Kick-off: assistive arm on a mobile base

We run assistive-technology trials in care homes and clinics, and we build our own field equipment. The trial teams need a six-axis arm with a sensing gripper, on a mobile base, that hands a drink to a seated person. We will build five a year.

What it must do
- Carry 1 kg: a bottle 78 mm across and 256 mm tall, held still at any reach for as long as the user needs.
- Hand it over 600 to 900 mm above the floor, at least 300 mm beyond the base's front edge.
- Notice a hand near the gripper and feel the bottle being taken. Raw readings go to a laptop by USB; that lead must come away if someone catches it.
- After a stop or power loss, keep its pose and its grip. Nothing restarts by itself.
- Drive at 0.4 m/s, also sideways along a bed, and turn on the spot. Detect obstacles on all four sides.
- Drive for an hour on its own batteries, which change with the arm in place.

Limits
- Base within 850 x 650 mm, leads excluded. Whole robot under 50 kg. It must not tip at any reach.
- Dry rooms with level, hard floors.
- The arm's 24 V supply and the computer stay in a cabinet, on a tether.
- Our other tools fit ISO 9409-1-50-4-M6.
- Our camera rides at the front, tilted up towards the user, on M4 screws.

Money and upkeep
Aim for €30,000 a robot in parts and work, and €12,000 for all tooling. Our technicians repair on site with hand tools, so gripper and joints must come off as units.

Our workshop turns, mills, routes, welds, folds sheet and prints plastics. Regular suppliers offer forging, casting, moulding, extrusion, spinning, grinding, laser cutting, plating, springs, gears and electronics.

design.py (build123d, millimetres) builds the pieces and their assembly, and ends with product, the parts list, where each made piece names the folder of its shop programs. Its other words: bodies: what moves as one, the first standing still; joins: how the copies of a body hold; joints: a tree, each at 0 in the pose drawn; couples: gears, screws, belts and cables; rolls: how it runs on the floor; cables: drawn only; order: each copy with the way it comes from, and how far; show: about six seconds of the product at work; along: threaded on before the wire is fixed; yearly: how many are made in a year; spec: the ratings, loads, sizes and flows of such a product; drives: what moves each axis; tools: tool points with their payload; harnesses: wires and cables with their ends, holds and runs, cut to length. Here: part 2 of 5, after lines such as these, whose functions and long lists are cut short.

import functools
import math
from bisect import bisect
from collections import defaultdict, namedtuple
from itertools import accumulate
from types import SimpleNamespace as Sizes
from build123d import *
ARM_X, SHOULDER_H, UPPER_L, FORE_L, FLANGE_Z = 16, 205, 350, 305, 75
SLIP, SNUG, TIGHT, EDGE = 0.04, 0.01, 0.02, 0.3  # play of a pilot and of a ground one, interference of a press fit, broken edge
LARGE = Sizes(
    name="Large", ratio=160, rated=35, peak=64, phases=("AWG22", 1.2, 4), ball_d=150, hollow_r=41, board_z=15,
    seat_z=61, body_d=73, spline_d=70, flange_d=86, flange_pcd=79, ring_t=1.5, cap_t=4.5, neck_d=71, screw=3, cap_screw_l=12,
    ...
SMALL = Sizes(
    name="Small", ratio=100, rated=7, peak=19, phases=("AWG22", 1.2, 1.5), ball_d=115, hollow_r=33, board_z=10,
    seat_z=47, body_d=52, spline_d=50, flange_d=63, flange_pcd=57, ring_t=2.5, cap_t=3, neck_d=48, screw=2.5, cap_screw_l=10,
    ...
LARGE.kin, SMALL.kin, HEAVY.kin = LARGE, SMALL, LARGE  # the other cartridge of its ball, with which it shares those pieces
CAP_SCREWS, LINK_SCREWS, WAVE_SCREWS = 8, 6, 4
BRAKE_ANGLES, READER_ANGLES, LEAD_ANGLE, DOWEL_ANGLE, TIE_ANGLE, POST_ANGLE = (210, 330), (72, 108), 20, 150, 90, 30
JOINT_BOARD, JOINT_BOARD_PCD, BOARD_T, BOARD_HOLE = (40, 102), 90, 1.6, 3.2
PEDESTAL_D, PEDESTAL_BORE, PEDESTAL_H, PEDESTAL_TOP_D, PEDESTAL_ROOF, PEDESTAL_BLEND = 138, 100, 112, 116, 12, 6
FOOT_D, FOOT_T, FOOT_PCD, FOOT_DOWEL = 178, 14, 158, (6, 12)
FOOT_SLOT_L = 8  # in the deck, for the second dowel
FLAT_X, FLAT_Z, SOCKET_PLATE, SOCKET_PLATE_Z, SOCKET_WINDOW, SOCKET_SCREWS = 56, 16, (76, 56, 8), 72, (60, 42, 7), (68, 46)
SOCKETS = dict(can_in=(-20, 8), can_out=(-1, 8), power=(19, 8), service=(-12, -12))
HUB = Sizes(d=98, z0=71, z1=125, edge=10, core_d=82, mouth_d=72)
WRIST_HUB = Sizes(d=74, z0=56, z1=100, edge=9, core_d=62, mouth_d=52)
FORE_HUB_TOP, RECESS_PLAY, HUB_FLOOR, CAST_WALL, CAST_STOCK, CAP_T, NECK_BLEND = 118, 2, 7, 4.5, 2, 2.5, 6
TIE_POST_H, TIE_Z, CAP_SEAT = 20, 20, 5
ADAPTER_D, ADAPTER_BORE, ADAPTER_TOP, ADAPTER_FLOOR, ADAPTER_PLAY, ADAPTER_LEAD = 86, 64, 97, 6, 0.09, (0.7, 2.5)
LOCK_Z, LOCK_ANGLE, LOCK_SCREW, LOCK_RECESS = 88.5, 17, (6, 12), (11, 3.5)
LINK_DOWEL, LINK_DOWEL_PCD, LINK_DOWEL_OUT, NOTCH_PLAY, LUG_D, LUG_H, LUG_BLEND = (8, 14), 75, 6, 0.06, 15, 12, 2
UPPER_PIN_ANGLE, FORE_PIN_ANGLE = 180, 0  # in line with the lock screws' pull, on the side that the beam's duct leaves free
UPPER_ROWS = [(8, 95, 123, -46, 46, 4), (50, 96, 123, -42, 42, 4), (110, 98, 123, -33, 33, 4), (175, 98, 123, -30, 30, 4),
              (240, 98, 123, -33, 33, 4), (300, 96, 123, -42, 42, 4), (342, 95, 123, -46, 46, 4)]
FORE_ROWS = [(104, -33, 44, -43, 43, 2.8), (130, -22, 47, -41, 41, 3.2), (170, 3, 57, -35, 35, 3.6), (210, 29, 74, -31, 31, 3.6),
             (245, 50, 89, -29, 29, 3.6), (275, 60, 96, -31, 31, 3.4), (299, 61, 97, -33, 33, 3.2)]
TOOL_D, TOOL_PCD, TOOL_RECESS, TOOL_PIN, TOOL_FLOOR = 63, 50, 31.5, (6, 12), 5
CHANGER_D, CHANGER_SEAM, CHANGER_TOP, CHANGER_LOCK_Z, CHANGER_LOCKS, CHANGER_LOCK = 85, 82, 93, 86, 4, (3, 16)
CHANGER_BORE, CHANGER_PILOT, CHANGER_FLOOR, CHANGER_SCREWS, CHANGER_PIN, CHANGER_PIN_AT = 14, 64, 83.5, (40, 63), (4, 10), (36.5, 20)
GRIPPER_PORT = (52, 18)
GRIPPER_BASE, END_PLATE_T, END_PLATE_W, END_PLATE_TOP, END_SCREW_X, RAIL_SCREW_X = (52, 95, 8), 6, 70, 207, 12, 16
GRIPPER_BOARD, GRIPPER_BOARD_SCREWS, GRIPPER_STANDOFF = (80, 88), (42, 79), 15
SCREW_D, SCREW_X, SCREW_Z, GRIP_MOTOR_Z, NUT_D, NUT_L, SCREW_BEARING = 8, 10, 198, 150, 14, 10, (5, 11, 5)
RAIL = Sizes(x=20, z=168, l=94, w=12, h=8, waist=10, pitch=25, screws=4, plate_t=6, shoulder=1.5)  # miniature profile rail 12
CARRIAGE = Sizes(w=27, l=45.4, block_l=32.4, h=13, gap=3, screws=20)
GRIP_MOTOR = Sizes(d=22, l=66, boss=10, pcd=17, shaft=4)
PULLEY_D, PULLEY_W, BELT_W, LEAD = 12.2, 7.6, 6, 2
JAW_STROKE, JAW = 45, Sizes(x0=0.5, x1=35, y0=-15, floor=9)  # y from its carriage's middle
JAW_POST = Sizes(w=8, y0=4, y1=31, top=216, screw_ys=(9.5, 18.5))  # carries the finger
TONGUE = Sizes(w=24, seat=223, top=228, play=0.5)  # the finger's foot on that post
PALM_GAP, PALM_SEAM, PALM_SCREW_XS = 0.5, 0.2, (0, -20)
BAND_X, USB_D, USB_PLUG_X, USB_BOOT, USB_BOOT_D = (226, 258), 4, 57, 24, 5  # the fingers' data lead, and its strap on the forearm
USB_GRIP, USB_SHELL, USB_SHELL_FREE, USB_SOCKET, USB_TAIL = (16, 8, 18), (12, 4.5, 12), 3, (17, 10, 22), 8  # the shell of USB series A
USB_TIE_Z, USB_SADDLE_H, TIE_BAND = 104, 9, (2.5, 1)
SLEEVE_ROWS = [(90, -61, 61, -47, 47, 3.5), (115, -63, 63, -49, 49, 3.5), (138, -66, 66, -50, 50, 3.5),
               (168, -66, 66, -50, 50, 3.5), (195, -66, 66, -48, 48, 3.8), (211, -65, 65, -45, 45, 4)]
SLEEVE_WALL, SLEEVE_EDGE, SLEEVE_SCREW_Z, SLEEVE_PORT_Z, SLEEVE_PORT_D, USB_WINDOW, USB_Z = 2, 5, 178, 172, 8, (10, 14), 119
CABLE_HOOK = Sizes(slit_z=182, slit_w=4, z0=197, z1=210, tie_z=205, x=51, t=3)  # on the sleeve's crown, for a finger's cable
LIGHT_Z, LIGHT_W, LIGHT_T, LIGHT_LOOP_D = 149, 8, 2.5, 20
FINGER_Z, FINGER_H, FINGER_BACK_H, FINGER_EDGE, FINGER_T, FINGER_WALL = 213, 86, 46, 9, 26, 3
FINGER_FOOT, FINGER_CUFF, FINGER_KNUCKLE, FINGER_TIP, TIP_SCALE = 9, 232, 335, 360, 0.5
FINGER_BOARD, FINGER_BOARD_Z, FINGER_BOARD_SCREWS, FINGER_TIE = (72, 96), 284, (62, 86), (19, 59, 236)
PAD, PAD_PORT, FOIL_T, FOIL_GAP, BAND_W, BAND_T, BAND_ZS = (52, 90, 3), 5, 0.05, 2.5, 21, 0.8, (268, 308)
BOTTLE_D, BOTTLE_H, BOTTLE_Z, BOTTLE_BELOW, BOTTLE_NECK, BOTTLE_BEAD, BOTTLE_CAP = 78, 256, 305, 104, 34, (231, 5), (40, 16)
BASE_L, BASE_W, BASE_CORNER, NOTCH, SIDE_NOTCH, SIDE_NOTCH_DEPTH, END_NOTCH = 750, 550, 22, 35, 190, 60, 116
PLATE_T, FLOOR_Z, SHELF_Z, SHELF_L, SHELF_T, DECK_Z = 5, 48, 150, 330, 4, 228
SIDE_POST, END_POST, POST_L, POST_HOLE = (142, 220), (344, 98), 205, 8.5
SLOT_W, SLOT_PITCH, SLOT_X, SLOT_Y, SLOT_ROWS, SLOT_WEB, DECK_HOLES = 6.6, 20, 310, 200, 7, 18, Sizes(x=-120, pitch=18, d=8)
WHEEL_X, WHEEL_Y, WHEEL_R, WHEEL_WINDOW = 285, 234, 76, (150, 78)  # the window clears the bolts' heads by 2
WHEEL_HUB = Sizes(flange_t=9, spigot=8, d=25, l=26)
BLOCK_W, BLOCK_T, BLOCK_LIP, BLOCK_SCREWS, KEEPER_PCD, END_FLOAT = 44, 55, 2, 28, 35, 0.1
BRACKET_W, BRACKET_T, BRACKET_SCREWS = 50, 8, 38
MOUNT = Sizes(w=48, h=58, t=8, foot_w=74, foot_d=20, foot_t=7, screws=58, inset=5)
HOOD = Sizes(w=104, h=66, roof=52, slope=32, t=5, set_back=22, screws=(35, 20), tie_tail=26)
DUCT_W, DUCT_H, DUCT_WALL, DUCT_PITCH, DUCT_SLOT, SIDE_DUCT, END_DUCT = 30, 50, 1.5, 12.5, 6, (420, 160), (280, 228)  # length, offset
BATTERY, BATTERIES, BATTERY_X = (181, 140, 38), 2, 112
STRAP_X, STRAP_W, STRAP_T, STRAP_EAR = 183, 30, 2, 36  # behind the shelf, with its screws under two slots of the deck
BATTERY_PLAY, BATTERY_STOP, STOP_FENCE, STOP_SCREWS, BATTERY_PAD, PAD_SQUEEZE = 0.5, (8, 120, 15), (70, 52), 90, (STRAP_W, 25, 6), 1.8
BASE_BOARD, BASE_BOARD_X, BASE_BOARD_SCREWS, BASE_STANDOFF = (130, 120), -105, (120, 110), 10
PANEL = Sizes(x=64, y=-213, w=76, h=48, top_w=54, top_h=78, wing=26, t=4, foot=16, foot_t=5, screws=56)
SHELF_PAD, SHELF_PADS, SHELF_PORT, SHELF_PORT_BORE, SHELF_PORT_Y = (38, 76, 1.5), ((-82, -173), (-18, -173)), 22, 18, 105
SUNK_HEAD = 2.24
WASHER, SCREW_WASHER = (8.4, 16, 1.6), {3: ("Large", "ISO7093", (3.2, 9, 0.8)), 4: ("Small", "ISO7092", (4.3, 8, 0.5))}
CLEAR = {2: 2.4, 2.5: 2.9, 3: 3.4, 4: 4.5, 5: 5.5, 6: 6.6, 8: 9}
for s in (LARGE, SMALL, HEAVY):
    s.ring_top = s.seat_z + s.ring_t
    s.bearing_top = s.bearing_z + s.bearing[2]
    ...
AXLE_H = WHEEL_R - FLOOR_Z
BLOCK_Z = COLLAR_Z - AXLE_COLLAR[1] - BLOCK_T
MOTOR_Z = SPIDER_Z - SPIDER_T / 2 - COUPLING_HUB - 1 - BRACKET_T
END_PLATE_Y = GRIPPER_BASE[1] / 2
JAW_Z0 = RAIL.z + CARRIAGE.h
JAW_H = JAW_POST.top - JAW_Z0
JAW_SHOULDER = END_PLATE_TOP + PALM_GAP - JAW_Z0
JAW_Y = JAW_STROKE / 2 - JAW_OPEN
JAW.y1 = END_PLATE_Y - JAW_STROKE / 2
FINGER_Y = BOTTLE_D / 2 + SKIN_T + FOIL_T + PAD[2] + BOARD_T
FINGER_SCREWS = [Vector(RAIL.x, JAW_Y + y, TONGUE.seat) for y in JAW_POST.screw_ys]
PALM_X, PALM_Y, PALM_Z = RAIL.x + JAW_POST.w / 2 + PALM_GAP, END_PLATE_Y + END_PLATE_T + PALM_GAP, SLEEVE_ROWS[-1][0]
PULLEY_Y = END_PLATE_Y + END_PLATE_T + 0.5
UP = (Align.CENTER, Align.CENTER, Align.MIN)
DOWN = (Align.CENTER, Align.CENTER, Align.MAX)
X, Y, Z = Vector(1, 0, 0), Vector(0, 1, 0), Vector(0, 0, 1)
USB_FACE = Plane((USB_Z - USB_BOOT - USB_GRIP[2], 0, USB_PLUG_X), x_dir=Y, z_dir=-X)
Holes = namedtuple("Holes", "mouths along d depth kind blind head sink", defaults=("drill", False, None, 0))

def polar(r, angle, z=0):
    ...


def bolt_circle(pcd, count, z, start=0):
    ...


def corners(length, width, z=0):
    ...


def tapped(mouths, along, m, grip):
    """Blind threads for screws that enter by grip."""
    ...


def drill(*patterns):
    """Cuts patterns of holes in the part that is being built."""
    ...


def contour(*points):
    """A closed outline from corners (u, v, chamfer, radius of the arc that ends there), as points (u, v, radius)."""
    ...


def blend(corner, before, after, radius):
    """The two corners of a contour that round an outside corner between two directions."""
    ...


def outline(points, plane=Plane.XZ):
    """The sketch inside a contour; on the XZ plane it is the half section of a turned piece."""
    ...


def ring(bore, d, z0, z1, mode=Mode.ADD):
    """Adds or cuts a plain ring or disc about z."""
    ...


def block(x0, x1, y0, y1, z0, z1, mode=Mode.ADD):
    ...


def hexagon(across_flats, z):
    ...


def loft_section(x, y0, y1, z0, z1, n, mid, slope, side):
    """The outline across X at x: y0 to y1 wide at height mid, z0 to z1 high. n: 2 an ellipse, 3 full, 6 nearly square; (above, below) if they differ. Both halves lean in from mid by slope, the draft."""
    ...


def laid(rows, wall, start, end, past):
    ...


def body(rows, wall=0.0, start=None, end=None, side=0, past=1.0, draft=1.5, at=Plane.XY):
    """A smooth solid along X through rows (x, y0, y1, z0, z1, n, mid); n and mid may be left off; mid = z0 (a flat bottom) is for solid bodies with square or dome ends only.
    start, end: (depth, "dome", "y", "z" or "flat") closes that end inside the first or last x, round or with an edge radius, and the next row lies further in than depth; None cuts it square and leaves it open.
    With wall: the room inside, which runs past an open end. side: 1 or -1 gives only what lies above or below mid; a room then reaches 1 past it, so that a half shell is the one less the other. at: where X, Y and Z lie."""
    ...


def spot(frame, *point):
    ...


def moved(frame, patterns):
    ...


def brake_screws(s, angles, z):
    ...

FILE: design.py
def make_output_code_ring(s):
    """Pressed on flush with the tube's end. With it drawn off and the cap unscrewed, the output lifts out of the gear."""
    with BuildPart() as code_ring:
        ring(s.tube_d - TIGHT, 2 * s.tube_z - 1, s.tube_z, s.tail_z - 0.5)
    return code_ring.part


def make_encoder_reader(s):
    inside = s.brake_d / 2 + 0.2
    with BuildPart() as reader:
        block(-10, 10, inside, s.brake_pcd, s.reader_z, s.brake_seat)
        block(-3, 3, s.ring_d / 2 + 0.5, inside + 2, s.tube_z, s.brake_z - 2.4)
        block(-3, 3, s.tube_z, inside, s.tube_z, s.tail_z - 0.5)
        ring(0, s.brake_pcd + 6, 0, s.carrier_z, Mode.INTERSECT)
        drill(Holes(brake_screws(s, READER_ANGLES, s.reader_z), Z, s.brake_screw + 0.2, s.reader_screw_l))
    return reader.part


def make_lip_seal(s):
    bore, d, width = s.seal
    with BuildPart() as seal:
        revolve(outline(contour((d / 2, 0), (d / 2, width), (bore / 2 + 0.8, width), (bore / 2, 1), (bore / 2, 0.5), (bore / 2 + 0.8, 0.5),
                                (bore / 2 + 1.6, width - 1), (d / 2 - 1.2, width - 1), (d / 2 - 1.2, 0))), Axis.Z)
    return seal.part


# ================================================================ Pedestal and links

FOOT_OUTPUT = Pos(0, 0, SHOULDER_H) * Rot(180, 0, 0)  # axis 1's output in the pedestal
SOCKET_FRAME = Plane((FLAT_X, 0, SOCKET_PLATE_Z), x_dir=Y, z_dir=X).location


def output_holes(s, floor):
    """Holes for the screws and dowel of an output flange, in its frame."""
    return [Holes(bolt_circle(s.link_pcd, LINK_SCREWS, s.face_z), Z, CLEAR[s.link_screw], floor),
            Holes([polar(s.link_pcd / 2, DOWEL_ANGLE, s.face_z)], Z, s.dowel[0] + SLIP, floor, "ream")]


def tie_holes(s, floor, *angles):
    """Threads for a tie bridge and for a link cap."""
    return [Holes([p for angle in angles for p in bolt_circle(s.tie_pcd, 2, s.face_z, angle)], Z, 3, floor, "tap")]


def pedestal_profile():
    s, r = LARGE, PEDESTAL_D / 2
    face, top, recess = SHOULDER_H - s.face_z, SHOULDER_H - HUB.z0, (s.neck_d + RECESS_PLAY) / 2
    low, high = Vector(r, PEDESTAL_H), Vector(PEDESTAL_TOP_D / 2, top - 4)
    cone = (high - low).normalized()
    return contour((PEDESTAL_BORE / 2, 0, 1), (FOOT_D / 2, 0, 0.5), (FOOT_D / 2, FOOT_T, 1.5), (r, FOOT_T), *blend(low, Y, cone, PEDESTAL_BLEND),
                   *blend(high, cone, -X, PEDESTAL_BLEND), (HUB.d / 2 - 2, top - 4), (HUB.d / 2 - 2, top, 1), (recess, top, 1), (recess, face),
                   (s.pilot_d / 2, face, 0.5), (s.pilot_d / 2, face - PEDESTAL_ROOF, 1), (PEDESTAL_BORE / 2, face - PEDESTAL_ROOF, 8))


def pedestal_holes():
    return [*moved(FOOT_OUTPUT, output_holes(LARGE, PEDESTAL_ROOF) + tie_holes(LARGE, PEDESTAL_ROOF, TIE_ANGLE)),
            Holes(bolt_circle(FOOT_PCD, 4, 0, 45), Z, 8, FOOT_T, "tap"),
            Holes(bolt_circle(FOOT_PCD, 2, 0), Z, FOOT_DOWEL[0] - TIGHT, FOOT_DOWEL[1] - PLATE_T + 1, "ream", True),
            *moved(SOCKET_FRAME, [tapped(corners(*SOCKET_SCREWS), -Z, 3, 6)])]


def make_pedestal():
    with BuildPart() as pedestal:
        revolve(outline(pedestal_profile()), Axis.Z)
        block(FLAT_X, FOOT_D, -FOOT_D, FOOT_D, FLAT_Z, SHOULDER_H, Mode.SUBTRACT)
        with BuildSketch(Plane(SOCKET_FRAME)):
            RectangleRounded(*SOCKET_WINDOW)
        extrude(amount=-FLAT_X / 2, mode=Mode.SUBTRACT)
        drill(*pedestal_holes())
    return pedestal.part


def socket_plate_holes():
    t = SOCKET_PLATE[2]
    return [Holes(corners(*SOCKET_SCREWS, t), -Z, CLEAR[3], t, head=(6, 2)), Holes([Vector(*p, t) for p in SOCKETS.values()], -Z, 12, t, "tap")]


def make_socket_plate():
    with BuildPart() as plate:
        with BuildSketch():
            RectangleRounded(*SOCKET_PLATE[:2], 4)
        extrude(amount=SOCKET_PLATE[2])
        drill(*socket_plate_holes())
    return plate.part


def make_panel_socket():
    """M12 x 1 to IEC 61076-2."""
    with BuildPart() as socket:
        extrude(hexagon(15, 0), 3)
        ring(0, 12, -10, 12)
        ring(0, 8.2, 4, 12, Mode.SUBTRACT)
    return socket.part


def make_cable_plug():
    with BuildPart() as plug:
        revolve(outline(contour((6, 4), (8, 4, 0.6), (8, 17, 0.6), (7, 17), (7, 34), (5.2, 46), (0, 46), (0, 12), (6, 12))), Axis.Z)
    return plug.part


def make_socket_cap():
    with BuildPart() as cap:
        revolve(outline(contour((6, 4), (8, 4, 0.6), (8, 20, 1.5), (0, 20), (0, 12), (6, 12))), Axis.Z)
    return cap.part


def lock_screw_seats():
    """The two screws that draw a link's hub against its adapter, in the output's frame. They pass clearance holes and locate nothing;
    at 7 N m they give 11 kN, whose friction holds 95 N m."""
    return [Plane(p := polar(HUB.d / 2 - LOCK_RECESS[1], k * LOCK_ANGLE, LOCK_Z), z_dir=(p.X, p.Y, 0)) for k in (-1, 1)]


def link_adapter_profile(s):
    """With its hard anodised skin it is 86 f8 in the hub's H7: 0.036 of play at the least."""
    r, floor = (ADAPTER_D - ADAPTER_PLAY) / 2, hub_floor(s)
    recess = (s.neck_d + RECESS_PLAY) / 2
    return contour((recess, HUB.z0 + 0.5, 0.5), (r, HUB.z0 + 0.5, 0.5), (r, ADAPTER_TOP - ADAPTER_LEAD[1]), (r - ADAPTER_LEAD[0], ADAPTER_TOP),
                   (ADAPTER_BORE / 2, ADAPTER_TOP, 1.5), (ADAPTER_BORE / 2, floor), (s.pilot_d / 2, floor, 0.5), (s.pilot_d / 2, s.face_z, 0.5), (recess, s.face_z))


def adapter_notch():
    """Runs across the adapter's rim. The link's one pin stands in it, so the pin only clocks the link and backs up the friction."""
    half, floor = (LINK_DOWEL[0] + NOTCH_PLAY) / 2, ADAPTER_TOP - LINK_DOWEL_OUT - 0.5
    flank = [(half, floor), (half, ADAPTER_TOP - 0.5), (half + 0.5, ADAPTER_TOP)]
    return contour(*flank, *[(-y, z) for y, z in flank[::-1]])


def link_adapter_holes(s):
    floor = hub_floor(s) - s.face_z
    across = [Holes([p.origin - p.z_dir * 1.5], -p.z_dir, LOCK_SCREW[0], (ADAPTER_D - ADAPTER_BORE) / 2 + 2, "tap") for p in lock_screw_seats()]
    return output_holes(s, floor) + tie_holes(s, floor, TIE_ANGLE, POST_ANGLE) + across


def make_link_adapter(s):
    with BuildPart() as adapter:
        revolve(outline(link_adapter_profile(s)), Axis.Z)
        extrude(outline(adapter_notch(), Plane.YZ), ADAPTER_D, both=True, mode=Mode.SUBTRACT)
        drill(*link_adapter_holes(s))
    return adapter.part


# The links lie along x and part on z = 0. A hub's frame has z along its axis, and x toward its lock screws or the beam.
SHOULDER_HUB = Plane((0, 0, 0), x_dir=X, z_dir=Y).location
ELBOW_HUB = Plane((UPPER_L, 0, 0), x_dir=-X, z_dir=Y).location
ROLL_HUB = Plane((0, 0, 0), x_dir=-Y, z_dir=X).location
BEND_HUB = Plane((FORE_L, 0, 0), x_dir=-X, z_dir=Y).location


def spun(frame, *points):
    """A solid of revolution about a hub's axis."""
    with BuildPart() as solid:
        revolve(outline(contour(*points)), Axis.Z)
    return frame * Rot(0, 0, 200) * solid.part


def hub_outside(frame, hub):
    r = hub.d / 2
    return spun(frame, (0, hub.z0), (r, hub.z0, 2), (r, hub.z1 - hub.edge), (r - hub.edge, hub.z1, 0, -hub.edge), (0, hub.z1))


def hub_room(frame, hub, z0):
    core, mouth = hub.core_d / 2, hub.mouth_d / 2 - CAST_STOCK
    return spun(frame, (0, z0), (core, z0, 3), (core, hub.z1 - 11), (mouth, hub.z1 - 5), (mouth, hub.z1 + 1), (0, hub.z1 + 1))


def hub_mouth(frame, hub):
    return spun(frame, (0, hub.z1 - 12), (hub.mouth_d / 2, hub.z1 - 12), (hub.mouth_d / 2, hub.z1), (0, hub.z1))


def adapter_seat(frame):
    r = ADAPTER_D / 2
    return spun(frame, (0, HUB.z0), (r + 0.8, HUB.z0), (r, HUB.z0 + 0.8), (r, ADAPTER_TOP), (0, ADAPTER_TOP))


def with_lug(hub, frame, angle):
    """A hub's room, less the lug that is cast on for the pin."""
    with BuildPart() as lug:
        with BuildSketch(Plane((LUG_D / 2, 0, ADAPTER_TOP - CAST_STOCK))):
            SlotCenterToCenter(LUG_D + LUG_BLEND, LUG_D)
        extrude(amount=LUG_H + CAST_STOCK)
        fillet(lug.edges().filter_by(Plane.XY), LUG_BLEND)
    with BuildPart() as room:
        add(frame.inverse() * hub)
        with Locations(Rot(0, 0, angle) * Pos(LINK_DOWEL_PCD / 2, 0)):
            add(lug.part, mode=Mode.SUBTRACT)
        fillet(room.edges(Select.NEW), LUG_BLEND)
    return frame * room.part


def lug_holes(frame, angle):
    return moved(frame, [Holes([polar(LINK_DOWEL_PCD / 2, angle, ADAPTER_TOP)], Z, LINK_DOWEL[0] - TIGHT, LINK_DOWEL[1] - LINK_DOWEL_OUT, "ream", True)])


def lock_holes(frame):
    sunk = 4 * LOCK_RECESS[1]
    return moved(frame, [Holes([p.origin + p.z_dir * sunk], -p.z_dir, CLEAR[LOCK_SCREW[0]], sunk + 3.5, head=(LOCK_RECESS[0], sunk)) for p in lock_screw_seats()])


def necks(part):
    """The edges where a link's beam runs into its hubs."""
    beam, hubs = (part.faces().filter_by(GeomType.BSPLINE, reverse=other).edges() for other in (False, True))
    return ShapeList(e for e in part.edges() if e in beam and e in hubs)


@functools.cache
def upper_arm_outside():
    with BuildPart() as outside:
        add(body(UPPER_ROWS))
        add(hub_outside(ELBOW_HUB, HUB))
        fillet(necks(outside.part).filter_by_position(Axis.X, UPPER_L / 2, UPPER_L), NECK_BLEND)
        split(bisect_by=(middle := Plane.YZ.offset(UPPER_L / 2)))
        mirror(about=middle)
    return outside.part


@functools.cache
def upper_arm_room():
    rows = [(20, 96, 123, -35, 35, 4), (50, 96, 123, -36, 36, 4), *UPPER_ROWS[2:-2], (UPPER_L - 50, 96, 123, -36, 36, 4), (UPPER_L - 20, 96, 123, -35, 35, 4)]
    with BuildPart() as room:
        add(body(rows, CAST_WALL))
        add([with_lug(hub_room(frame, HUB, HUB.z0 - 8), frame, UPPER_PIN_ANGLE) for frame in (SHOULDER_HUB, ELBOW_HUB)])
    return room.part


def make_upper_arm():
    with BuildPart() as arm:
        add(upper_arm_outside())
        add(upper_arm_room(), mode=Mode.SUBTRACT)
        for frame in (SHOULDER_HUB, ELBOW_HUB):
            add([adapter_seat(frame), hub_mouth(frame, HUB)], mode=Mode.SUBTRACT)
            drill(*lock_holes(frame), *lug_holes(frame, UPPER_PIN_ANGLE))
    return arm.part


@functools.cache
def forearm_outside():
    r = HUB.d / 2
    with BuildPart() as outside:
        add(body(FORE_ROWS))
        add(spun(ROLL_HUB, (0, HUB.z0), (r, HUB.z0, 2), (r, FORE_HUB_TOP - 12), (r - 11, FORE_HUB_TOP, 0, -13), (0, FORE_HUB_TOP + 3)))
        add(hub_outside(BEND_HUB, WRIST_HUB))
        fillet(necks(outside.part).filter_by_position(Axis.X, FORE_L / 2, FORE_L), NECK_BLEND)
    return outside.part


@functools.cache
def forearm_room():
    floor = SMALL.face_z + HUB_FLOOR
    rows = [*FORE_ROWS[:-2], (275, 63, 95, -27, 27, 3.4), (291, 67, 95, -25, 25, 3.2)]
    with BuildPart() as room:
        add(body(rows, CAST_WALL))
        add(with_lug(spun(ROLL_HUB, (0, HUB.z0 - 8), (HUB.core_d / 2, HUB.z0 - 8), (HUB.core_d / 2, FORE_HUB_TOP - 6, 2.5), (0, FORE_HUB_TOP - 4)), ROLL_HUB, FORE_PIN_ANGLE))
        add(hub_room(BEND_HUB, WRIST_HUB, floor + CAST_STOCK))
    return room.part


def forearm_holes():
    return moved(BEND_HUB, output_holes(SMALL, HUB_FLOOR) + tie_holes(SMALL, HUB_FLOOR, TIE_ANGLE, POST_ANGLE))


def make_forearm():
    s, hub = SMALL, WRIST_HUB
    recess, floor = (s.neck_d + RECESS_PLAY) / 2, s.face_z + HUB_FLOOR
    with BuildPart() as arm:
        add(forearm_outside())
        add(forearm_room(), mode=Mode.SUBTRACT)
        add(adapter_seat(ROLL_HUB), mode=Mode.SUBTRACT)
        add(spun(BEND_HUB, (0, hub.z0), (recess, hub.z0), (recess, s.face_z), (s.pilot_d / 2, s.face_z, 0.5), (s.pilot_d / 2, floor),
                 (hub.mouth_d / 2, floor), (hub.mouth_d / 2, hub.z1), (0, hub.z1)), mode=Mode.SUBTRACT)
        drill(*lock_holes(ROLL_HUB), *lug_holes(ROLL_HUB, FORE_PIN_ANGLE), *forearm_holes())
    return arm.part


STRAP_ROWS = [row for row in laid(FORE_ROWS, 0, None, None, 0) if BAND_X[0] < row[0] < BAND_X[1]]
STRAP_EYE = [Vector(x, (y0 + y1) / 2, z0 - USB_D / 2 - 1.8) for x, y0, y1, z0, *_ in (STRAP_ROWS[0], STRAP_ROWS[-1])]


def make_cable_strap():
    skin = lambda t: Solid.make_loft([loft_section(x, y0 - t, y1 + t, z0 - t, z1 + t, n, 0, math.tan(math.radians(1.5)), 0) for x, y0, y1, z0, z1, n, _ in STRAP_ROWS])
    along = STRAP_EYE[1] - STRAP_EYE[0]
    with BuildPart() as strap:
        add(skin(1.7))
        add(skin(0.1), mode=Mode.SUBTRACT)
        with Locations(Plane(STRAP_EYE[0] + along / 2, z_dir=along)):
            Cylinder(USB_D / 2 + 1.1, along.length - 4)
            Cylinder(USB_D / 2, along.length - 4, mode=Mode.SUBTRACT)
    return strap.part


def hub_floor(s):
    return s.kin.face_z + (HUB_FLOOR if s is SMALL else ADAPTER_FLOOR)


def make_link_cap(s):
    """Closes a hub's core opening; two hollow posts reach down to the hub's floor"""
    hub, floor = HUB if s is LARGE else WRIST_HUB, hub_floor(s)
    r = hub.mouth_d / 2 - 0.3
    with BuildPart() as cap:
        revolve(outline(contour((0, hub.z1 - CAP_T + 1), (r - 2, hub.z1 - CAP_T + 1), (r - 2, hub.z1 - 5), (r, hub.z1 - 5, 0.6), (r, hub.z1 + 1, 1), (0, hub.z1 + 1))), Axis.Z)
        with Locations(*bolt_circle(s.tie_pcd, 2, floor, POST_ANGLE)):
            Cylinder(4.4, hub.z1 - floor, align=UP)
        drill(Holes(bolt_circle(s.tie_pcd, 2, hub.z1 + 1, POST_ANGLE), -Z, CLEAR[3], hub.z1 + 1 - floor, head=(6.2, hub.z1 + 1 - floor - CAP_SEAT)))
    return cap.part


def make_tie_bridge(s):
    """A bar with a tongue beside the axis, to which the bus is tied"""
    with BuildPart() as bridge:
        with Locations(*bolt_circle(s.tie_pcd, 2, 0, TIE_ANGLE)):
            Cylinder(4.2, TIE_POST_H, align=UP)
        block(-5.4, -2.3, -s.tie_pcd / 2, s.tie_pcd / 2, TIE_Z - 5.5, TIE_Z - 2)
        block(-5.4, -2.3, -2, 2, TIE_Z - 2, TIE_Z + 2)
        block(-5.4, -2.3, -3.2, 3.2, TIE_Z + 2, TIE_Z + 3.2)
        drill(Holes(bolt_circle(s.tie_pcd, 2, 0, TIE_ANGLE), Z, CLEAR[3], TIE_POST_H))
    return bridge.part


# ================================================================ Tool flange and gripper


def tool_flange_profile():
    """ISO 9409-1-50-4-M6: 63 h8 outside, a recess of 31.5 H7 and a pin hole of 6 H7."""
    s, r, recess, floor = SMALL, (TOOL_D - TIGHT) / 2, (SMALL.neck_d + RECESS_PLAY) / 2, SMALL.face_z + TOOL_FLOOR
    return contour((recess, WRIST_HUB.z0, 0.5), (r, WRIST_HUB.z0, 1), (r, FLANGE_Z, 0.5), (TOOL_RECESS / 2, FLANGE_Z, 0.5),
                   (TOOL_RECESS / 2, floor), (s.pilot_d / 2, floor, EDGE), (s.pilot_d / 2, s.face_z, 0.5), (recess, s.face_z))


def tool_flange_holes():
    return [*output_holes(SMALL, TOOL_FLOOR), tapped(bolt_circle(TOOL_PCD, 4, FLANGE_Z, 45), -Z, 6, 7.5),
            Holes(bolt_circle(TOOL_PCD, 1, FLANGE_Z), -Z, TOOL_PIN[0], TOOL_PIN[1] / 2 + 0.5, "ream", True)]


def make_tool_flange():
    with BuildPart() as flange:
        revolve(outline(tool_flange_profile()), Axis.Z)
        drill(*tool_flange_holes())
    return flange.part


def changer_disc_profile():
    """The arm's half of the tool changer: a cup on whose floor the bus is tied."""
    spigot, r, pilot, top = (TOOL_RECESS - SLIP) / 2, CHANGER_D / 2 - 1.5, (CHANGER_PILOT - SLIP) / 2, CHANGER_TOP - 0.5
    return contour((CHANGER_BORE / 2, FLANGE_Z - 4, 1), (spigot, FLANGE_Z - 4, 0.5), (spigot, FLANGE_Z), (r, FLANGE_Z, 2), (r, CHANGER_SEAM, EDGE),
                   (pilot, CHANGER_SEAM), (pilot, top, 0.5), (TOOL_PCD / 2, top, EDGE), (TOOL_PCD / 2, CHANGER_FLOOR), (CHANGER_BORE / 2, CHANGER_FLOOR, 1))


def changer_lock_seats():
    return [Plane(p, z_dir=(p.X, p.Y, 0)) for p in bolt_circle(CHANGER_D - 0.5, CHANGER_LOCKS, CHANGER_LOCK_Z)]


def changer_disc_holes():
    pin, wall = polar(*CHANGER_PIN_AT, CHANGER_SEAM), (CHANGER_D - CHANGER_PILOT) / 2
    return [Holes(bolt_circle(TOOL_PCD, 4, CHANGER_TOP, 45), -Z, CLEAR[6], CHANGER_TOP - FLANGE_Z, head=(11, CHANGER_TOP - CHANGER_FLOOR)),
            Holes([pin], -Z, CHANGER_PIN[0] - TIGHT, CHANGER_SEAM - FLANGE_Z, "ream"),
            Holes(bolt_circle(SMALL.tie_pcd, 2, FLANGE_Z, TIE_ANGLE), Z, 3, CHANGER_FLOOR - FLANGE_Z, "tap"),
            Holes(bolt_circle(TOOL_PCD, 1, FLANGE_Z), Z, TOOL_PIN[0] - TIGHT, TOOL_PIN[1] / 2, "ream", True),
            *[Holes([p.origin - p.z_dir * (wall - 1)], -p.z_dir, CHANGER_LOCK[0], (CHANGER_PILOT - TOOL_PCD) / 2 + 1.5, "tap") for p in changer_lock_seats()]]


def changer_ring_profile():
    """The gripper's half of the tool changer; four screws in its rim lock it on the disc."""
    bore, r = CHANGER_PILOT / 2, CHANGER_D / 2
    return contour((bore, CHANGER_SEAM, 0.6), (r, CHANGER_SEAM, EDGE), (r, CHANGER_TOP, 0.5), (bore, CHANGER_TOP, EDGE))


def changer_ring_holes():
    t, m = CHANGER_TOP - CHANGER_SEAM, CHANGER_LOCK[0]
    return [Holes(corners(*CHANGER_SCREWS, CHANGER_TOP), -Z, 4, t, "tap"), Holes([polar(*CHANGER_PIN_AT, CHANGER_TOP)], -Z, CHANGER_PIN[0] + TIGHT, t, "ream"),
            *[Holes([p.origin + p.z_dir * 0.5], -p.z_dir, CLEAR[m], (CHANGER_D - CHANGER_PILOT) / 2 + 1, sink=SUNK_HEAD * m + 1) for p in changer_lock_seats()]]


def make_changer_ring():
    with BuildPart() as collar:
        revolve(outline(changer_ring_profile()), Axis.Z)
        drill(*changer_ring_holes())
    return collar.part


def make_changer_disc():
    with BuildPart() as disc:
        revolve(outline(changer_disc_profile()), Axis.Z)
        drill(*changer_disc_holes())
    return disc.part

def gripper_base_holes():
    t = GRIPPER_BASE[2]
    return [Holes(corners(*CHANGER_SCREWS, t), -Z, CLEAR[4], t, sink=SUNK_HEAD * 4), Holes(corners(*GRIPPER_BOARD_SCREWS, t), -Z, 3, t, "tap"),
            *[tapped([Vector(k * END_SCREW_X, side * END_PLATE_Y, t / 2) for k in (-1, 1)], Y * -side, 4, 10) for side in (-1, 1)]]


def gripper_port():
    """Passes the changer's tie bridge, and the bus with its plug."""
    with BuildSketch() as port:
        SlotOverall(*GRIPPER_PORT, rotation=90)
    return port.sketch


def make_gripper_base():
    with BuildPart() as base:
        Box(*GRIPPER_BASE, align=UP)
        extrude(gripper_port(), GRIPPER_BASE[2], mode=Mode.SUBTRACT)
        drill(*gripper_base_holes())
    return base.part


def end_plate_holes():
    """The plate's y runs along the tool; its inner face is on top."""
    t, motor = END_PLATE_T, Vector(0, GRIP_MOTOR_Z)
    return [Holes([Vector(k * RAIL_SCREW_X, RAIL.z - RAIL.plate_t / 2) for k in (-1, 1)], Z, CLEAR[3], t),
            Holes([Vector(k * SCREW_X, SCREW_Z, t) for k in (-1, 1)], -Z, SCREW_BEARING[1] - 2, t),
            Holes([motor + Z * t], -Z, GRIP_MOTOR.boss + 0.1, t),
            Holes([motor + p for p in bolt_circle(GRIP_MOTOR.pcd, 3, 0, 30)], Z, CLEAR[2], t, sink=SUNK_HEAD * 2),
            Holes([Vector(k * END_SCREW_X, CHANGER_TOP + GRIPPER_BASE[2] / 2) for k in (-1, 1)], Z, CLEAR[4], t),
            tapped([Vector(x, END_PLATE_TOP, t / 2) for x in PALM_SCREW_XS], -Y, 2, 6),
            *[tapped([Vector(k * END_PLATE_W / 2, SLEEVE_SCREW_Z, t / 2)], X * -k, 3, 6) for k in (-1, 1)]]


def make_end_plate():
    half = [(GRIPPER_BASE[0] / 2, CHANGER_TOP), (END_PLATE_W / 2, GRIP_MOTOR_Z), (END_PLATE_W / 2, END_PLATE_TOP, 6)]
    with BuildPart() as plate:
        extrude(outline(contour(*half, *[(-p[0], *p[1:]) for p in half[::-1]]), Plane.XY), END_PLATE_T)
        with Locations((0, SCREW_Z, END_PLATE_T)), GridLocations(2 * SCREW_X, 0, 2, 1):
            Cylinder((SCREW_BEARING[1] - TIGHT / 2) / 2, SCREW_BEARING[2], align=DOWN, mode=Mode.SUBTRACT)
        drill(*end_plate_holes())
    return plate.part


def rail_screws(y, z):
    return [Vector((k - (RAIL.screws - 1) / 2) * RAIL.pitch, y, z) for k in range(RAIL.screws)]


def rail_plate_holes():
    t = RAIL.plate_t
    return [Holes(rail_screws(RAIL.x, t) + rail_screws(-RAIL.x, t), -Z, 3, t, "tap"),
            *[tapped([Vector(side * END_PLATE_Y, k * RAIL_SCREW_X, t / 2) for k in (-1, 1)], X * -side, 3, 6) for side in (-1, 1)]]


def make_rail_plate():
    """x runs along the jaws' travel; each rail lies against a side of the raised strip."""
    with BuildPart() as plate:
        Box(2 * END_PLATE_Y, 2 * RAIL.x + RAIL.w, RAIL.plate_t, align=UP)
        Box(2 * END_PLATE_Y, 2 * RAIL.x - RAIL.w, RAIL.plate_t + RAIL.shoulder, align=UP)
        drill(*rail_plate_holes())
    return plate.part


def rail_section(play=0):
    side, waist, h = RAIL.w / 2 + play, RAIL.waist / 2 + play, RAIL.h
    half = [(side, 0), (side, 0.45 * h), (waist, 0.58 * h), (waist, 0.68 * h), (side, 0.8 * h), (side, h + play, 0.4)]
    return outline(contour(*half, *[(-p[0], *p[1:]) for p in half[::-1]]), Plane.YZ)


def make_guide_rail():
    with BuildPart() as rail:
        extrude(rail_section(), RAIL.l / 2, both=True)
        drill(Holes(rail_screws(0, RAIL.h), -Z, 3.5, RAIL.h, head=(6, 4.5)))
    return rail.part


def carriage_holes():
    return [Holes(corners(CARRIAGE.screws, CARRIAGE.screws, CARRIAGE.h), -Z, 3, 3.5, "tap")]


def make_guide_carriage():
    c = CARRIAGE
    with BuildPart() as carriage:
        with Locations((0, 0, c.gap)):
            Box(c.block_l, c.w, c.h - c.gap, align=UP)
            Box(c.l, c.w - 0.8, c.h - c.gap - 0.5, align=UP)  # end caps
        extrude(rail_section(SLIP), c.l, both=True, mode=Mode.SUBTRACT)
        drill(*carriage_holes())
    return carriage.part


def jaw_holes():
    return [Holes([p + X * RAIL.x for p in corners(CARRIAGE.screws, CARRIAGE.screws, JAW_SHOULDER)], -Z, CLEAR[3], JAW_SHOULDER, head=(6, JAW_SHOULDER - JAW.floor)),
            Holes([Vector(SCREW_X, JAW.y1, SCREW_Z - JAW_Z0)], -Y, CLEAR[SCREW_D], JAW.y1 - JAW.y0),
            tapped([Vector(RAIL.x, y, JAW_H) for y in JAW_POST.screw_ys], -Z, 4, 8.5)]


def jaw_plan():
    with BuildSketch() as plan:
        with Locations((JAW.x0, JAW.y0)):
            RectangleRounded(JAW.x1 - JAW.x0, JAW_POST.y1 - JAW.y0, 3, align=Align.MIN)
    return plan.sketch


def make_jaw():
    """Stands on its carriage and round its own lead screw, so the two jaws pass each other. The grip pushes the nut against its shoulder.
    Only the post comes through the palm."""
    post, nut = JAW_POST, NUT_D / 2 - TIGHT
    with BuildPart() as jaw:
        extrude(jaw_plan(), JAW_SHOULDER)
        block(0, JAW.x1, JAW.y1, post.y1, 0, JAW_SHOULDER, Mode.SUBTRACT)
        block(RAIL.x - post.w / 2, RAIL.x + post.w / 2, post.y0, post.y1, JAW_SHOULDER, JAW_H)
        with Locations(Plane(jaw_holes()[1].mouths[0], z_dir=-Y)):
            Cylinder(nut, NUT_L, align=UP, mode=Mode.SUBTRACT)
            Cone(nut + 0.4, nut, 0.4, align=UP, mode=Mode.SUBTRACT)
        drill(*jaw_holes())
    return jaw.part


def make_lead_screw():
    end = PULLEY_Y + PULLEY_W
    with BuildPart() as screw:
        ring(0, SCREW_D, 1.5 - END_PLATE_Y, END_PLATE_Y - 1.5)
        ring(0, SCREW_BEARING[0] + 1.5, -END_PLATE_Y, END_PLATE_Y)
        ring(0, SCREW_BEARING[0] + TIGHT / 4, -END_PLATE_Y - SCREW_BEARING[2], end)
        block(SCREW_BEARING[0] / 2 - 0.5, SCREW_D, -SCREW_D, SCREW_D, PULLEY_Y, end, Mode.SUBTRACT)  # flat for the pulley
    return screw.part


def grip_motor_holes():
    return [Holes(bolt_circle(GRIP_MOTOR.pcd, 3, 0, 90), -Z, 2, 5, "tap")]


def make_grip_motor():
    m = GRIP_MOTOR
    with BuildPart() as motor:
        revolve(outline(contour((0, -m.l), (m.d / 2, -m.l, 1), (m.d / 2, 0, EDGE), (m.boss / 2, 0), (m.boss / 2, 2), (m.shaft / 2 + 0.05, 2),
                                (m.shaft / 2 + 0.05, -8), (0, -8))), Axis.Z)
        drill(*grip_motor_holes())
    return motor.part


def make_motor_shaft(d, length, flat):
    with BuildPart() as shaft:
        ring(0, d, -8, length)
        block(d / 2 - 0.5, d, -d, d, length - flat, length, Mode.SUBTRACT)
    return shaft.part


def make_pulley(bore):
    with BuildPart() as pulley:
        ring(0, PULLEY_D + 3, 0, PULLEY_W)
        ring(PULLEY_D, PULLEY_D + 3, 0.6, PULLEY_W - 0.6, Mode.SUBTRACT)
        with BuildSketch():
            Circle((bore - TIGHT) / 2)
            with Locations((bore - 0.5, 0)):
                Rectangle(bore, bore, mode=Mode.SUBTRACT)
        extrude(amount=PULLEY_W, mode=Mode.SUBTRACT)
    return pulley.part


def make_belt():
    """Runs round the motor's pulley, at the origin, and those of both lead screws."""
    span = GRIP_MOTOR_Z - SCREW_Z
    with BuildPart() as belt:
        for d, mode in ((PULLEY_D + 1.6, Mode.ADD), (PULLEY_D, Mode.SUBTRACT)):
            with BuildSketch():
                Polygon((0, 0), (-SCREW_X, span), (SCREW_X, span), align=None)
                offset(amount=d / 2)
            extrude(amount=BELT_W / 2, both=True, mode=mode)
    return belt.part


def palm_screws():
    return [Vector(k * x, k * (END_PLATE_Y + END_PLATE_T / 2), PALM_Z) for k in (-1, 1) for x in PALM_SCREW_XS]


def make_palm():
    """Covers the lead screws and the jaws, and leaves two slots that are too narrow for a finger"""
    side, end, strip = PALM_X - PALM_SEAM, PALM_Y - PALM_SEAM, RAIL.x - JAW_POST.w / 2 - PALM_GAP
    with BuildPart() as palm:
        block(-side, side, -end, end, PALM_Z - SLEEVE_WALL, PALM_Z)
        for k in (-1, 1):
            block(-side, side, k * (END_PLATE_Y + PALM_GAP), k * end, END_PLATE_TOP, PALM_Z)
            block(k * strip, k * side, k * (JAW_POST.y0 - JAW_STROKE / 2 - PALM_GAP), k * end, END_PLATE_TOP, PALM_Z, Mode.SUBTRACT)
        drill(Holes(palm_screws(), -Z, CLEAR[2], PALM_Z - END_PLATE_TOP, sink=SUNK_HEAD * 2))
    return palm.part


def make_sleeve_half(lower):
    """x runs along the tool, z away from the parting."""
    ends = dict(start=(SLEEVE_EDGE, "flat"), end=(SLEEVE_EDGE, "flat"), side=1, draft=0)
    screws, end = [Vector(SLEEVE_SCREW_Z, k * (END_PLATE_Y + END_PLATE_T / 2), END_PLATE_W / 2) for k in (-1, 1)], SLEEVE_ROWS[-1][0]
    with BuildPart() as bosses:
        with Locations(*screws):
            Cylinder(4.5, 20, align=UP)
        add(body(SLEEVE_ROWS, SLEEVE_WALL / 2, **ends), mode=Mode.INTERSECT)
    with BuildPart() as sleeve:
        add(body(SLEEVE_ROWS, **ends))
        add(body(SLEEVE_ROWS, SLEEVE_WALL, **ends), mode=Mode.SUBTRACT)
        add(bosses.part)
        if lower:
            with Locations((USB_TIE_Z, 0, USB_PLUG_X - USB_BOOT_D / 2)):
                Box(3 * TIE_BAND[0], USB_BOOT_D - 0.6, USB_SADDLE_H, align=DOWN)  # saddle for the USB plug
        with BuildSketch(Plane.YZ.offset(FLANGE_Z)):
            Circle(CHANGER_D / 2 + 0.3)
        extrude(amount=CHANGER_TOP + 0.3 - FLANGE_Z, mode=Mode.SUBTRACT)
        block(end - SLEEVE_EDGE, FINGER_Z, -PALM_Y, PALM_Y, -1, PALM_X, Mode.SUBTRACT)  # window for the palm
        h = CABLE_HOOK
        block(h.slit_z, FINGER_Z, -h.slit_w / 2, h.slit_w / 2, 0, h.x, Mode.SUBTRACT)  # slit for a finger's cable
        for x0, x1, w, z0 in ((h.z0, h.z0 + h.t, h.t, SLEEVE_ROWS[-2][4] - SLEEVE_WALL), (h.z0, h.z1, h.t, h.x - h.t / 2), (h.z1 - 1.2, h.z1, h.t + 1, h.x - h.t / 2)):
            block(x0, x1, h.slit_w / 2, h.slit_w / 2 + w, z0, h.x + h.t / 2)  # hook to which it is tied
        drill(Holes([p + Z * 14 for p in screws], -Z, CLEAR[3], 14, head=(6.2, 12)))
        with BuildSketch(Plane.XY.offset(END_PLATE_W / 2)):
            if lower:
                with Locations((USB_Z, 0)):
                    RectangleRounded(*USB_WINDOW, 2)
                with Locations((USB_TIE_Z, 0)), GridLocations(0, USB_BOOT_D + TIE_BAND[1], 1, 2):
                    Rectangle(TIE_BAND[0] + 0.6, TIE_BAND[1] + 0.4)
            else:
                with Locations((SLEEVE_PORT_Z, 0)):
                    Circle(SLEEVE_PORT_D / 2)  # the light ring's plug passes
        extrude(amount=20, mode=Mode.SUBTRACT)
    return sleeve.part


def make_usb_plug():
    """A short moulded adapter in the sleeve's frame: an angled micro-B plug, a flexible boot and a USB-A plug."""
    with BuildPart() as plug:
        with BuildSketch(Plane((USB_Z, 0, GRIPPER_BOARD[0] / 2 + 0.6))):  # its shell in the board's socket isn't drawn
            RectangleRounded(USB_WINDOW[0] - 0.6, USB_WINDOW[1] - 0.6, 2)
        extrude(amount=USB_PLUG_X + 4 - GRIPPER_BOARD[0] / 2)
        fillet(plug.edges().group_by(Axis.Z)[-1], 1)
        with Locations(Plane((USB_Z, 0, USB_PLUG_X), z_dir=-X)):
            Cylinder(USB_BOOT_D / 2, USB_BOOT, align=UP)
        with BuildSketch(USB_FACE):
            RectangleRounded(*USB_GRIP[:2], 2.5)
        extrude(amount=-USB_GRIP[2])
        with BuildSketch(USB_FACE):
            Rectangle(*USB_SHELL[:2])
        extrude(amount=USB_SHELL[2])
    return plug.part


def make_usb_socket():
    """The trailing lead's end. A tug on the lead parts it from the plug."""
    w, h, length = USB_SOCKET
    with BuildPart() as socket:
        with BuildSketch(USB_FACE.offset(USB_SHELL_FREE)):
            RectangleRounded(w, h, 3)
        extrude(amount=length)
        with Locations(USB_FACE.offset(USB_SHELL_FREE + length)):
            Cone(h / 2 - 0.5, USB_D / 2 + 0.5, USB_TAIL, align=UP)
        with BuildSketch(USB_FACE):
            Rectangle(USB_SHELL[0] - SLIP, USB_SHELL[1] - SLIP)  # its springs grip the shell
        extrude(amount=USB_SHELL[2], mode=Mode.SUBTRACT)
    return socket.part


def make_cable_tie():
    """Draws the USB plug's boot onto its saddle, through two slots in the sleeve."""
    (w, t), r, inside = TIE_BAND, USB_BOOT_D / 2, USB_PLUG_X - USB_BOOT_D / 2 - USB_SADDLE_H
    loop = lambda g: contour((-r - g, inside - g), (r + g, inside - g), (r + g, USB_PLUG_X), (0, USB_PLUG_X + r + g, 0, -r - g), (-r - g, USB_PLUG_X, 0, -r - g))
    with BuildPart() as tie:
        extrude(outline(loop(t), Plane.YZ.offset(USB_TIE_Z)), w / 2, both=True)
        extrude(outline(loop(0), Plane.YZ.offset(USB_TIE_Z)), w, both=True, mode=Mode.SUBTRACT)
        block(USB_TIE_Z - w, USB_TIE_Z + w, r + t / 2, r + 4, USB_PLUG_X - 4, USB_PLUG_X)  # head
    return tie.part


def make_light_ring():
    """The strip is wrapped round the sleeve, and a loop under it ties its ends together."""
    _, y0, y1, z0, z1, n = SLEEVE_ROWS[2]
    outer, inner = (Face(loft_section(LIGHT_Z, y0 - t, y1 + t, z0 - t, z1 + t, n, 0, 0, 0)) for t in (LIGHT_T, 0.05))
    with BuildPart() as light:
        extrude(outer, LIGHT_W, dir=X)
        extrude(inner, LIGHT_W, dir=X, mode=Mode.SUBTRACT)
        with BuildSketch(Plane.XZ):
            with Locations((LIGHT_Z + LIGHT_W / 2, z1 + LIGHT_T / 2 + LIGHT_LOOP_D / 2)):
                Circle(LIGHT_LOOP_D / 2)
                Circle(LIGHT_LOOP_D / 2 - TIE_BAND[1], mode=Mode.SUBTRACT)
        extrude(amount=TIE_BAND[0] / 2, both=True)
    return light.part


def finger_corners(z, scale=1):
    half = [(FINGER_H / 2, 0), (FINGER_H / 2, FINGER_EDGE), (FINGER_BACK_H / 2, FINGER_T)]
    return [Vector(x * scale, FINGER_Y + y * scale, z) for x, y in half + [(-x, y) for x, y in half[::-1]]]


def finger_section(z, scale=1, grow=0):
    with BuildSketch(Plane.XY.offset(z)) as sketch:
        Polygon(*[(p.X, p.Y) for p in finger_corners(z, scale)], align=None)
        if grow:
            offset(amount=grow, kind=Kind.INTERSECTION)
    return sketch.sketch


def facet(k, tip):
    """The plane and corners of one of the three faces of a finger's back or tip."""
    near, far = (finger_corners(FINGER_KNUCKLE), finger_corners(FINGER_TIP, TIP_SCALE)) if tip else (finger_corners(FINGER_CUFF), finger_corners(FINGER_KNUCKLE))
    points = [near[k], near[k + 1], far[k + 1], far[k]]
    plane = Plane(sum(points, Vector()) / 4, x_dir=points[1] - points[0], z_dir=(points[1] - points[0]).cross(points[3] - points[0]))
    return plane, [tuple(plane.to_local_coords(p))[:2] for p in points]


ELECTRODES = [("Side electrode", 1, False), ("Back electrode", 2, False), ("Side electrode", 3, False),
              ("Upper tip electrode", 1, True), ("Middle tip electrode", 2, True), ("Lower tip electrode", 3, True)]


def make_finger():
    screws = [Vector(p.X, FINGER_Y, FINGER_BOARD_Z + p.Y) for p in corners(*FINGER_BOARD_SCREWS)]
    with BuildPart() as finger:
        extrude(finger_section(FINGER_Z, grow=2), FINGER_CUFF - FINGER_Z)
        fillet(finger.edges(), 1.8)
        extrude(finger_section(FINGER_CUFF), FINGER_KNUCKLE - FINGER_CUFF)
        loft([finger_section(FINGER_KNUCKLE), finger_section(FINGER_TIP, TIP_SCALE)], ruled=True)
        extrude(finger_section(FINGER_Z + FINGER_FOOT, grow=-FINGER_WALL), FINGER_KNUCKLE - FINGER_Z - FINGER_FOOT, mode=Mode.SUBTRACT)
        loft([finger_section(FINGER_KNUCKLE, grow=-FINGER_WALL), finger_section(FINGER_TIP - 5, 0.6, -FINGER_WALL)], ruled=True, mode=Mode.SUBTRACT)
        x0, x1, tip, groove = RAIL.x - TONGUE.w / 2, RAIL.x + TONGUE.w / 2, JAW_Y + JAW_POST.y0, JAW_POST.w / 2 + 0.1
        block(x0, x1, tip, FINGER_Y + FINGER_WALL, FINGER_Z, TONGUE.top)  # tongue
        block(RAIL.x - groove, RAIL.x + groove, tip, JAW_Y + JAW_POST.y1, FINGER_Z, JAW_POST.top, Mode.SUBTRACT)  # groove for the jaw's post
        with BuildSketch(Plane((FINGER_SCREWS[0] + FINGER_SCREWS[1]) / 2)):
            SlotCenterToCenter(JAW_POST.screw_ys[1] - JAW_POST.screw_ys[0], SCREW_WASHER[4][2][1] + 0.6, rotation=90)
        extrude(amount=TONGUE.top - TONGUE.seat, mode=Mode.SUBTRACT)
        for more, y0, mode in ((TONGUE.play + 1.5, FINGER_Y, Mode.ADD), (TONGUE.play, 0, Mode.SUBTRACT)):  # pocket for the other finger's tongue
            block(-x1 - more, more - x0, y0, BOTTLE_D - tip + more, FINGER_Z, TONGUE.top + more, mode)
        w, l = FINGER_BOARD_SCREWS[0] / 2 - 5, FINGER_BOARD[1] / 2 - 3
        block(-w, w, FINGER_Y, FINGER_Y + FINGER_WALL, FINGER_BOARD_Z - l, FINGER_BOARD_Z + l, Mode.SUBTRACT)  # window for the board's parts
        with Locations(*[Plane(p, z_dir=Y) for p in screws]):
            Cylinder(3.5, 10, align=UP)
        with Locations((0, FINGER_TIE[1], FINGER_TIE[2] - 2.8)):
            Cylinder(1.5, 0.82 * FINGER_H, rotation=(0, 90, 0))  # bar to which the cable is tied
        drill(Holes(screws, Y, 2.3, 9), Holes(FINGER_SCREWS, -Z, CLEAR[4], TONGUE.seat - JAW_POST.top),
              Holes([Vector(FINGER_H / 2 + 3, FINGER_Y + 6.5, FINGER_CUFF - 6.5)], -X, 5.5, 12),
              *[Holes([facet(*face)[0].origin], -facet(*face)[0].z_dir, 4, FINGER_WALL + 0.5) for _, *face in ELECTRODES])
    return finger.part


def make_electrode(k, tip):
    """Self-adhesive copper foil. Its wire is drawn out through the finger's wall and soldered on before the foil is stuck down; the joint lies in that hole."""
    with BuildPart() as foil:
        with BuildSketch() as sketch:
            Polygon(*facet(k, tip)[1], align=None)
            offset(amount=-FOIL_GAP, kind=Kind.INTERSECTION)
            fillet(sketch.vertices(), 1)
        extrude(amount=FOIL_T)
    return foil.part


def make_foam_pad():
    with BuildPart() as pad:
        with BuildSketch():
            RectangleRounded(*PAD[:2], 4)
            Circle(PAD_PORT / 2, mode=Mode.SUBTRACT)
        extrude(amount=PAD[2])
    return pad.part


def make_pad_layer(t):
    """The pad's electrode, and the rubber skin over it."""
    with BuildPart() as layer:
        with BuildSketch():
            RectangleRounded(*PAD[:2], 4)
        extrude(amount=t)
    return layer.part


def make_finger_band():
    """Tape over the electrodes, from edge to edge of the finger."""
    with BuildPart() as band:
        extrude(finger_section(0, grow=FOIL_T + BAND_T), BAND_W)
        extrude(finger_section(0, grow=FOIL_T), BAND_W, mode=Mode.SUBTRACT)
        block(-FINGER_H, FINGER_H, 0, FINGER_Y, 0, BAND_W, Mode.SUBTRACT)
    return band.part


def make_finger_tie():
    """A cable tie round the knuckle, with its head on the finger's edge."""
    w, t = TIE_BAND
    with BuildPart() as tie:
        extrude(finger_section(FINGER_KNUCKLE, grow=t), -w)
        extrude(finger_section(FINGER_KNUCKLE), -w, mode=Mode.SUBTRACT)
        block(-FINGER_H / 2 - 5, -FINGER_H / 2 - t / 2, FINGER_Y + 2, FINGER_Y + 6, FINGER_KNUCKLE - 1.5 * w, FINGER_KNUCKLE + w / 2)
    return tie.part


def make_board(size, screws, port=0):
    with BuildPart() as board:
        with BuildSketch():
            RectangleRounded(*size, 3)
            if port:
                Circle(port / 2, mode=Mode.SUBTRACT)
        extrude(amount=BOARD_T)
        drill(Holes(corners(*screws), Z, BOARD_HOLE, BOARD_T))
    return board.part


def make_finger_board():
    return make_board(FINGER_BOARD, FINGER_BOARD_SCREWS, PAD_PORT)


def make_gripper_board():
    return make_board(GRIPPER_BOARD, GRIPPER_BOARD_SCREWS, CHANGER_BORE)


def make_bottle():
    r, neck, top = BOTTLE_D / 2, BOTTLE_NECK / 2, BOTTLE_H - 4
    with BuildPart() as bottle:
        revolve(outline(contour((0, 0), (r - 5, 0), (r, 5, 0, -5), (r, 172), (neck, 226, 0, -75), (neck, top), (neck - 0.6, top), (neck - 0.6, 225.7),
                                (r - 0.6, 172, 0, 74.4), (r - 0.6, 5), (r - 5, 0.6, 0, 4.4), (0, 0.6))), Axis.Z)
        z, h = BOTTLE_BEAD
        revolve(outline(contour((neck, z), (neck, z + h, 0, -0.7 * h))), Axis.Z)
    return bottle.part


def make_bottle_cap():
    d, h = BOTTLE_CAP
    with BuildPart() as cap:
        revolve(outline(contour((BOTTLE_NECK / 2, -h), (d / 2 - 1, -h), (d / 2, 0, 1.5), (0, 0), (0, -4), (BOTTLE_NECK / 2, -4))), Axis.Z)
    return cap.part


# ================================================================ Base

SIDE_POSTS, END_POSTS = corners(2 * SIDE_POST[0], 2 * SIDE_POST[1]), corners(2 * END_POST[0], 2 * END_POST[1])
ARM_SCREWS = [p + X * ARM_X for p in bolt_circle(FOOT_PCD, 4, 0, 45)]
# A wheel's frame has z outward and y up; a sensor's has z outward and y up from the deck.
WHEELS = {f"{end} {side} wheel": Plane((i * WHEEL_X, j * WHEEL_Y, WHEEL_R), x_dir=X * -j, z_dir=Y * j).location
          for end, i in (("front", -1), ("rear", 1)) for side, j in (("left", -1), ("right", 1))}
SENSORS = {name: Plane(out * (reach + MOUNT.inset) + Z * DECK_Z, x_dir=Z.cross(out), z_dir=out).location
           for name, out, reach in (("left", -Y, SLOT_Y), ("right", Y, SLOT_Y), ("rear", X, SLOT_X), ("front", -X, SLOT_X - SLOT_PITCH))}
DUCTS = [("Side", SIDE_DUCT[0], Pos(0, k * SIDE_DUCT[1], FLOOR_Z)) for k in (-1, 1)]
DUCTS += [("End", END_DUCT[0], Pos(k * END_DUCT[1], 0, FLOOR_Z) * Rot(0, 0, 90)) for k in (-1, 1)]
HOOD_ROOF = Plane((0, HOOD.h, 0), x_dir=X, z_dir=Y.rotate(Axis.X, HOOD.slope))
HOOD_SCREWS = [Vector(i * HOOD.screws[0], (HOOD.roof + j * HOOD.screws[1]) / 2) for i in (-1, 0, 1) for j in (-1, 1)]
PANEL_FRAME = Plane((PANEL.x, PANEL.y, FLOOR_Z), x_dir=X, z_dir=-Y).location
PANEL_SCREWS = [Vector(k * PANEL.screws / 2, PANEL.foot_t, 5 - PANEL.foot) for k in (-1, 1)]
STRAP_Y, STRAP_H = BATTERY[1] / 2 + BATTERY_PLAY, BATTERIES * BATTERY[2] + BATTERY_PAD[2] - PAD_SQUEEZE
STRAP_SCREWS = [Vector(0, k * (STRAP_Y + STRAP_EAR - 7), STRAP_T) for k in (-1, 1)]
STOPS = [Pos(BATTERY_X + k * ((BATTERY[0] + BATTERY_STOP[0]) / 2 + BATTERY_PLAY), 0, FLOOR_Z) for k in (-1, 1)]
STOP_SEATS = bolt_circle(STOP_SCREWS, 2, BATTERY_STOP[2], 90)


def duct_screws(length):
    return [Vector(k * (length / 2 - 25), 0, DUCT_WALL) for k in (-1, 1)]


def foot_screws(pitch, t):
    """Where screws enter the foot of a bearing block or motor bracket."""
    return [Vector(k * pitch / 2, -AXLE_H, t / 2) for k in (-1, 1)]


def plate_outline(length):
    """A rectangle with a notch in the middle of each side; the shelf has them on its short sides only."""
    x, y = length / 2, BASE_W / 2
    quarter = [(x - NOTCH, END_NOTCH / 2), (x, END_NOTCH / 2 + NOTCH)] * (length == BASE_L) + [(x, y), (SIDE_NOTCH / 2 + NOTCH, y), (SIDE_NOTCH / 2, y - SIDE_NOTCH_DEPTH)]
    half = quarter + [(-u, v) for u, v in quarter[::-1]]
    with BuildSketch() as sketch:
        Polygon(*half, *[(-u, -v) for u, v in half], align=None)
        fillet([v for v in sketch.vertices() if abs(v.X) + abs(v.Y) < x + y - 1], 8)
        fillet([v for v in sketch.vertices() if abs(v.X) + abs(v.Y) > x + y - 1], BASE_CORNER)
    return sketch.sketch


def floor_plate_threads():
    places = [spot(frame, p) for _, length, frame in DUCTS for p in duct_screws(length)]
    places += [spot(PANEL_FRAME, p) for p in PANEL_SCREWS] + [p + X * STRAP_X for p in STRAP_SCREWS] + [spot(stop, p) for stop in STOPS for p in STOP_SEATS]
    return [Holes([Vector(p.X, p.Y, PLATE_T) for p in places], -Z, 4, PLATE_T, "tap"),
            Holes([p + X * BASE_BOARD_X for p in corners(*BASE_BOARD_SCREWS, PLATE_T)], -Z, 3, PLATE_T, "tap")]


def make_floor_plate():
    with BuildPart() as plate:
        extrude(plate_outline(BASE_L), PLATE_T)
        with BuildSketch():
            with GridLocations(2 * WHEEL_X, 2 * WHEEL_Y - WHEEL_HUB.flange_t + 1, 2, 2):
                RectangleRounded(*WHEEL_WINDOW, 6)
        extrude(amount=PLATE_T, mode=Mode.SUBTRACT)
        for m, z, feet in ((5, BLOCK_Z, foot_screws(BLOCK_SCREWS, BLOCK_T)), (4, MOTOR_Z, foot_screws(BRACKET_SCREWS, BRACKET_T))):
            drill(Holes([spot(frame, p + Z * z) - Z * FLOOR_Z for frame in WHEELS.values() for p in feet], Z, CLEAR[m], PLATE_T))
        drill(Holes(SIDE_POSTS + END_POSTS, Z, POST_HOLE, PLATE_T), *floor_plate_threads())
    return plate.part


def make_shelf():
    with BuildPart() as shelf:
        extrude(plate_outline(SHELF_L), SHELF_T)
        drill(Holes(SIDE_POSTS, Z, POST_HOLE, SHELF_T), Holes([Y * SHELF_PORT_Y, Y * -SHELF_PORT_Y], Z, SHELF_PORT, SHELF_T))
    return shelf.part


def deck_dowel_holes():
    return [Holes([Vector(ARM_X + FOOT_PCD / 2, 0, PLATE_T)], -Z, FOOT_DOWEL[0] + SLIP, PLATE_T, "ream")]


def deck_dowel_slot():
    """Points at the first dowel's hole, so the second dowel only clocks the pedestal."""
    with BuildSketch() as slot:
        with Locations((ARM_X - FOOT_PCD / 2, 0)):
            SlotOverall(FOOT_SLOT_L, FOOT_DOWEL[0] + SLIP)
    return slot.sketch
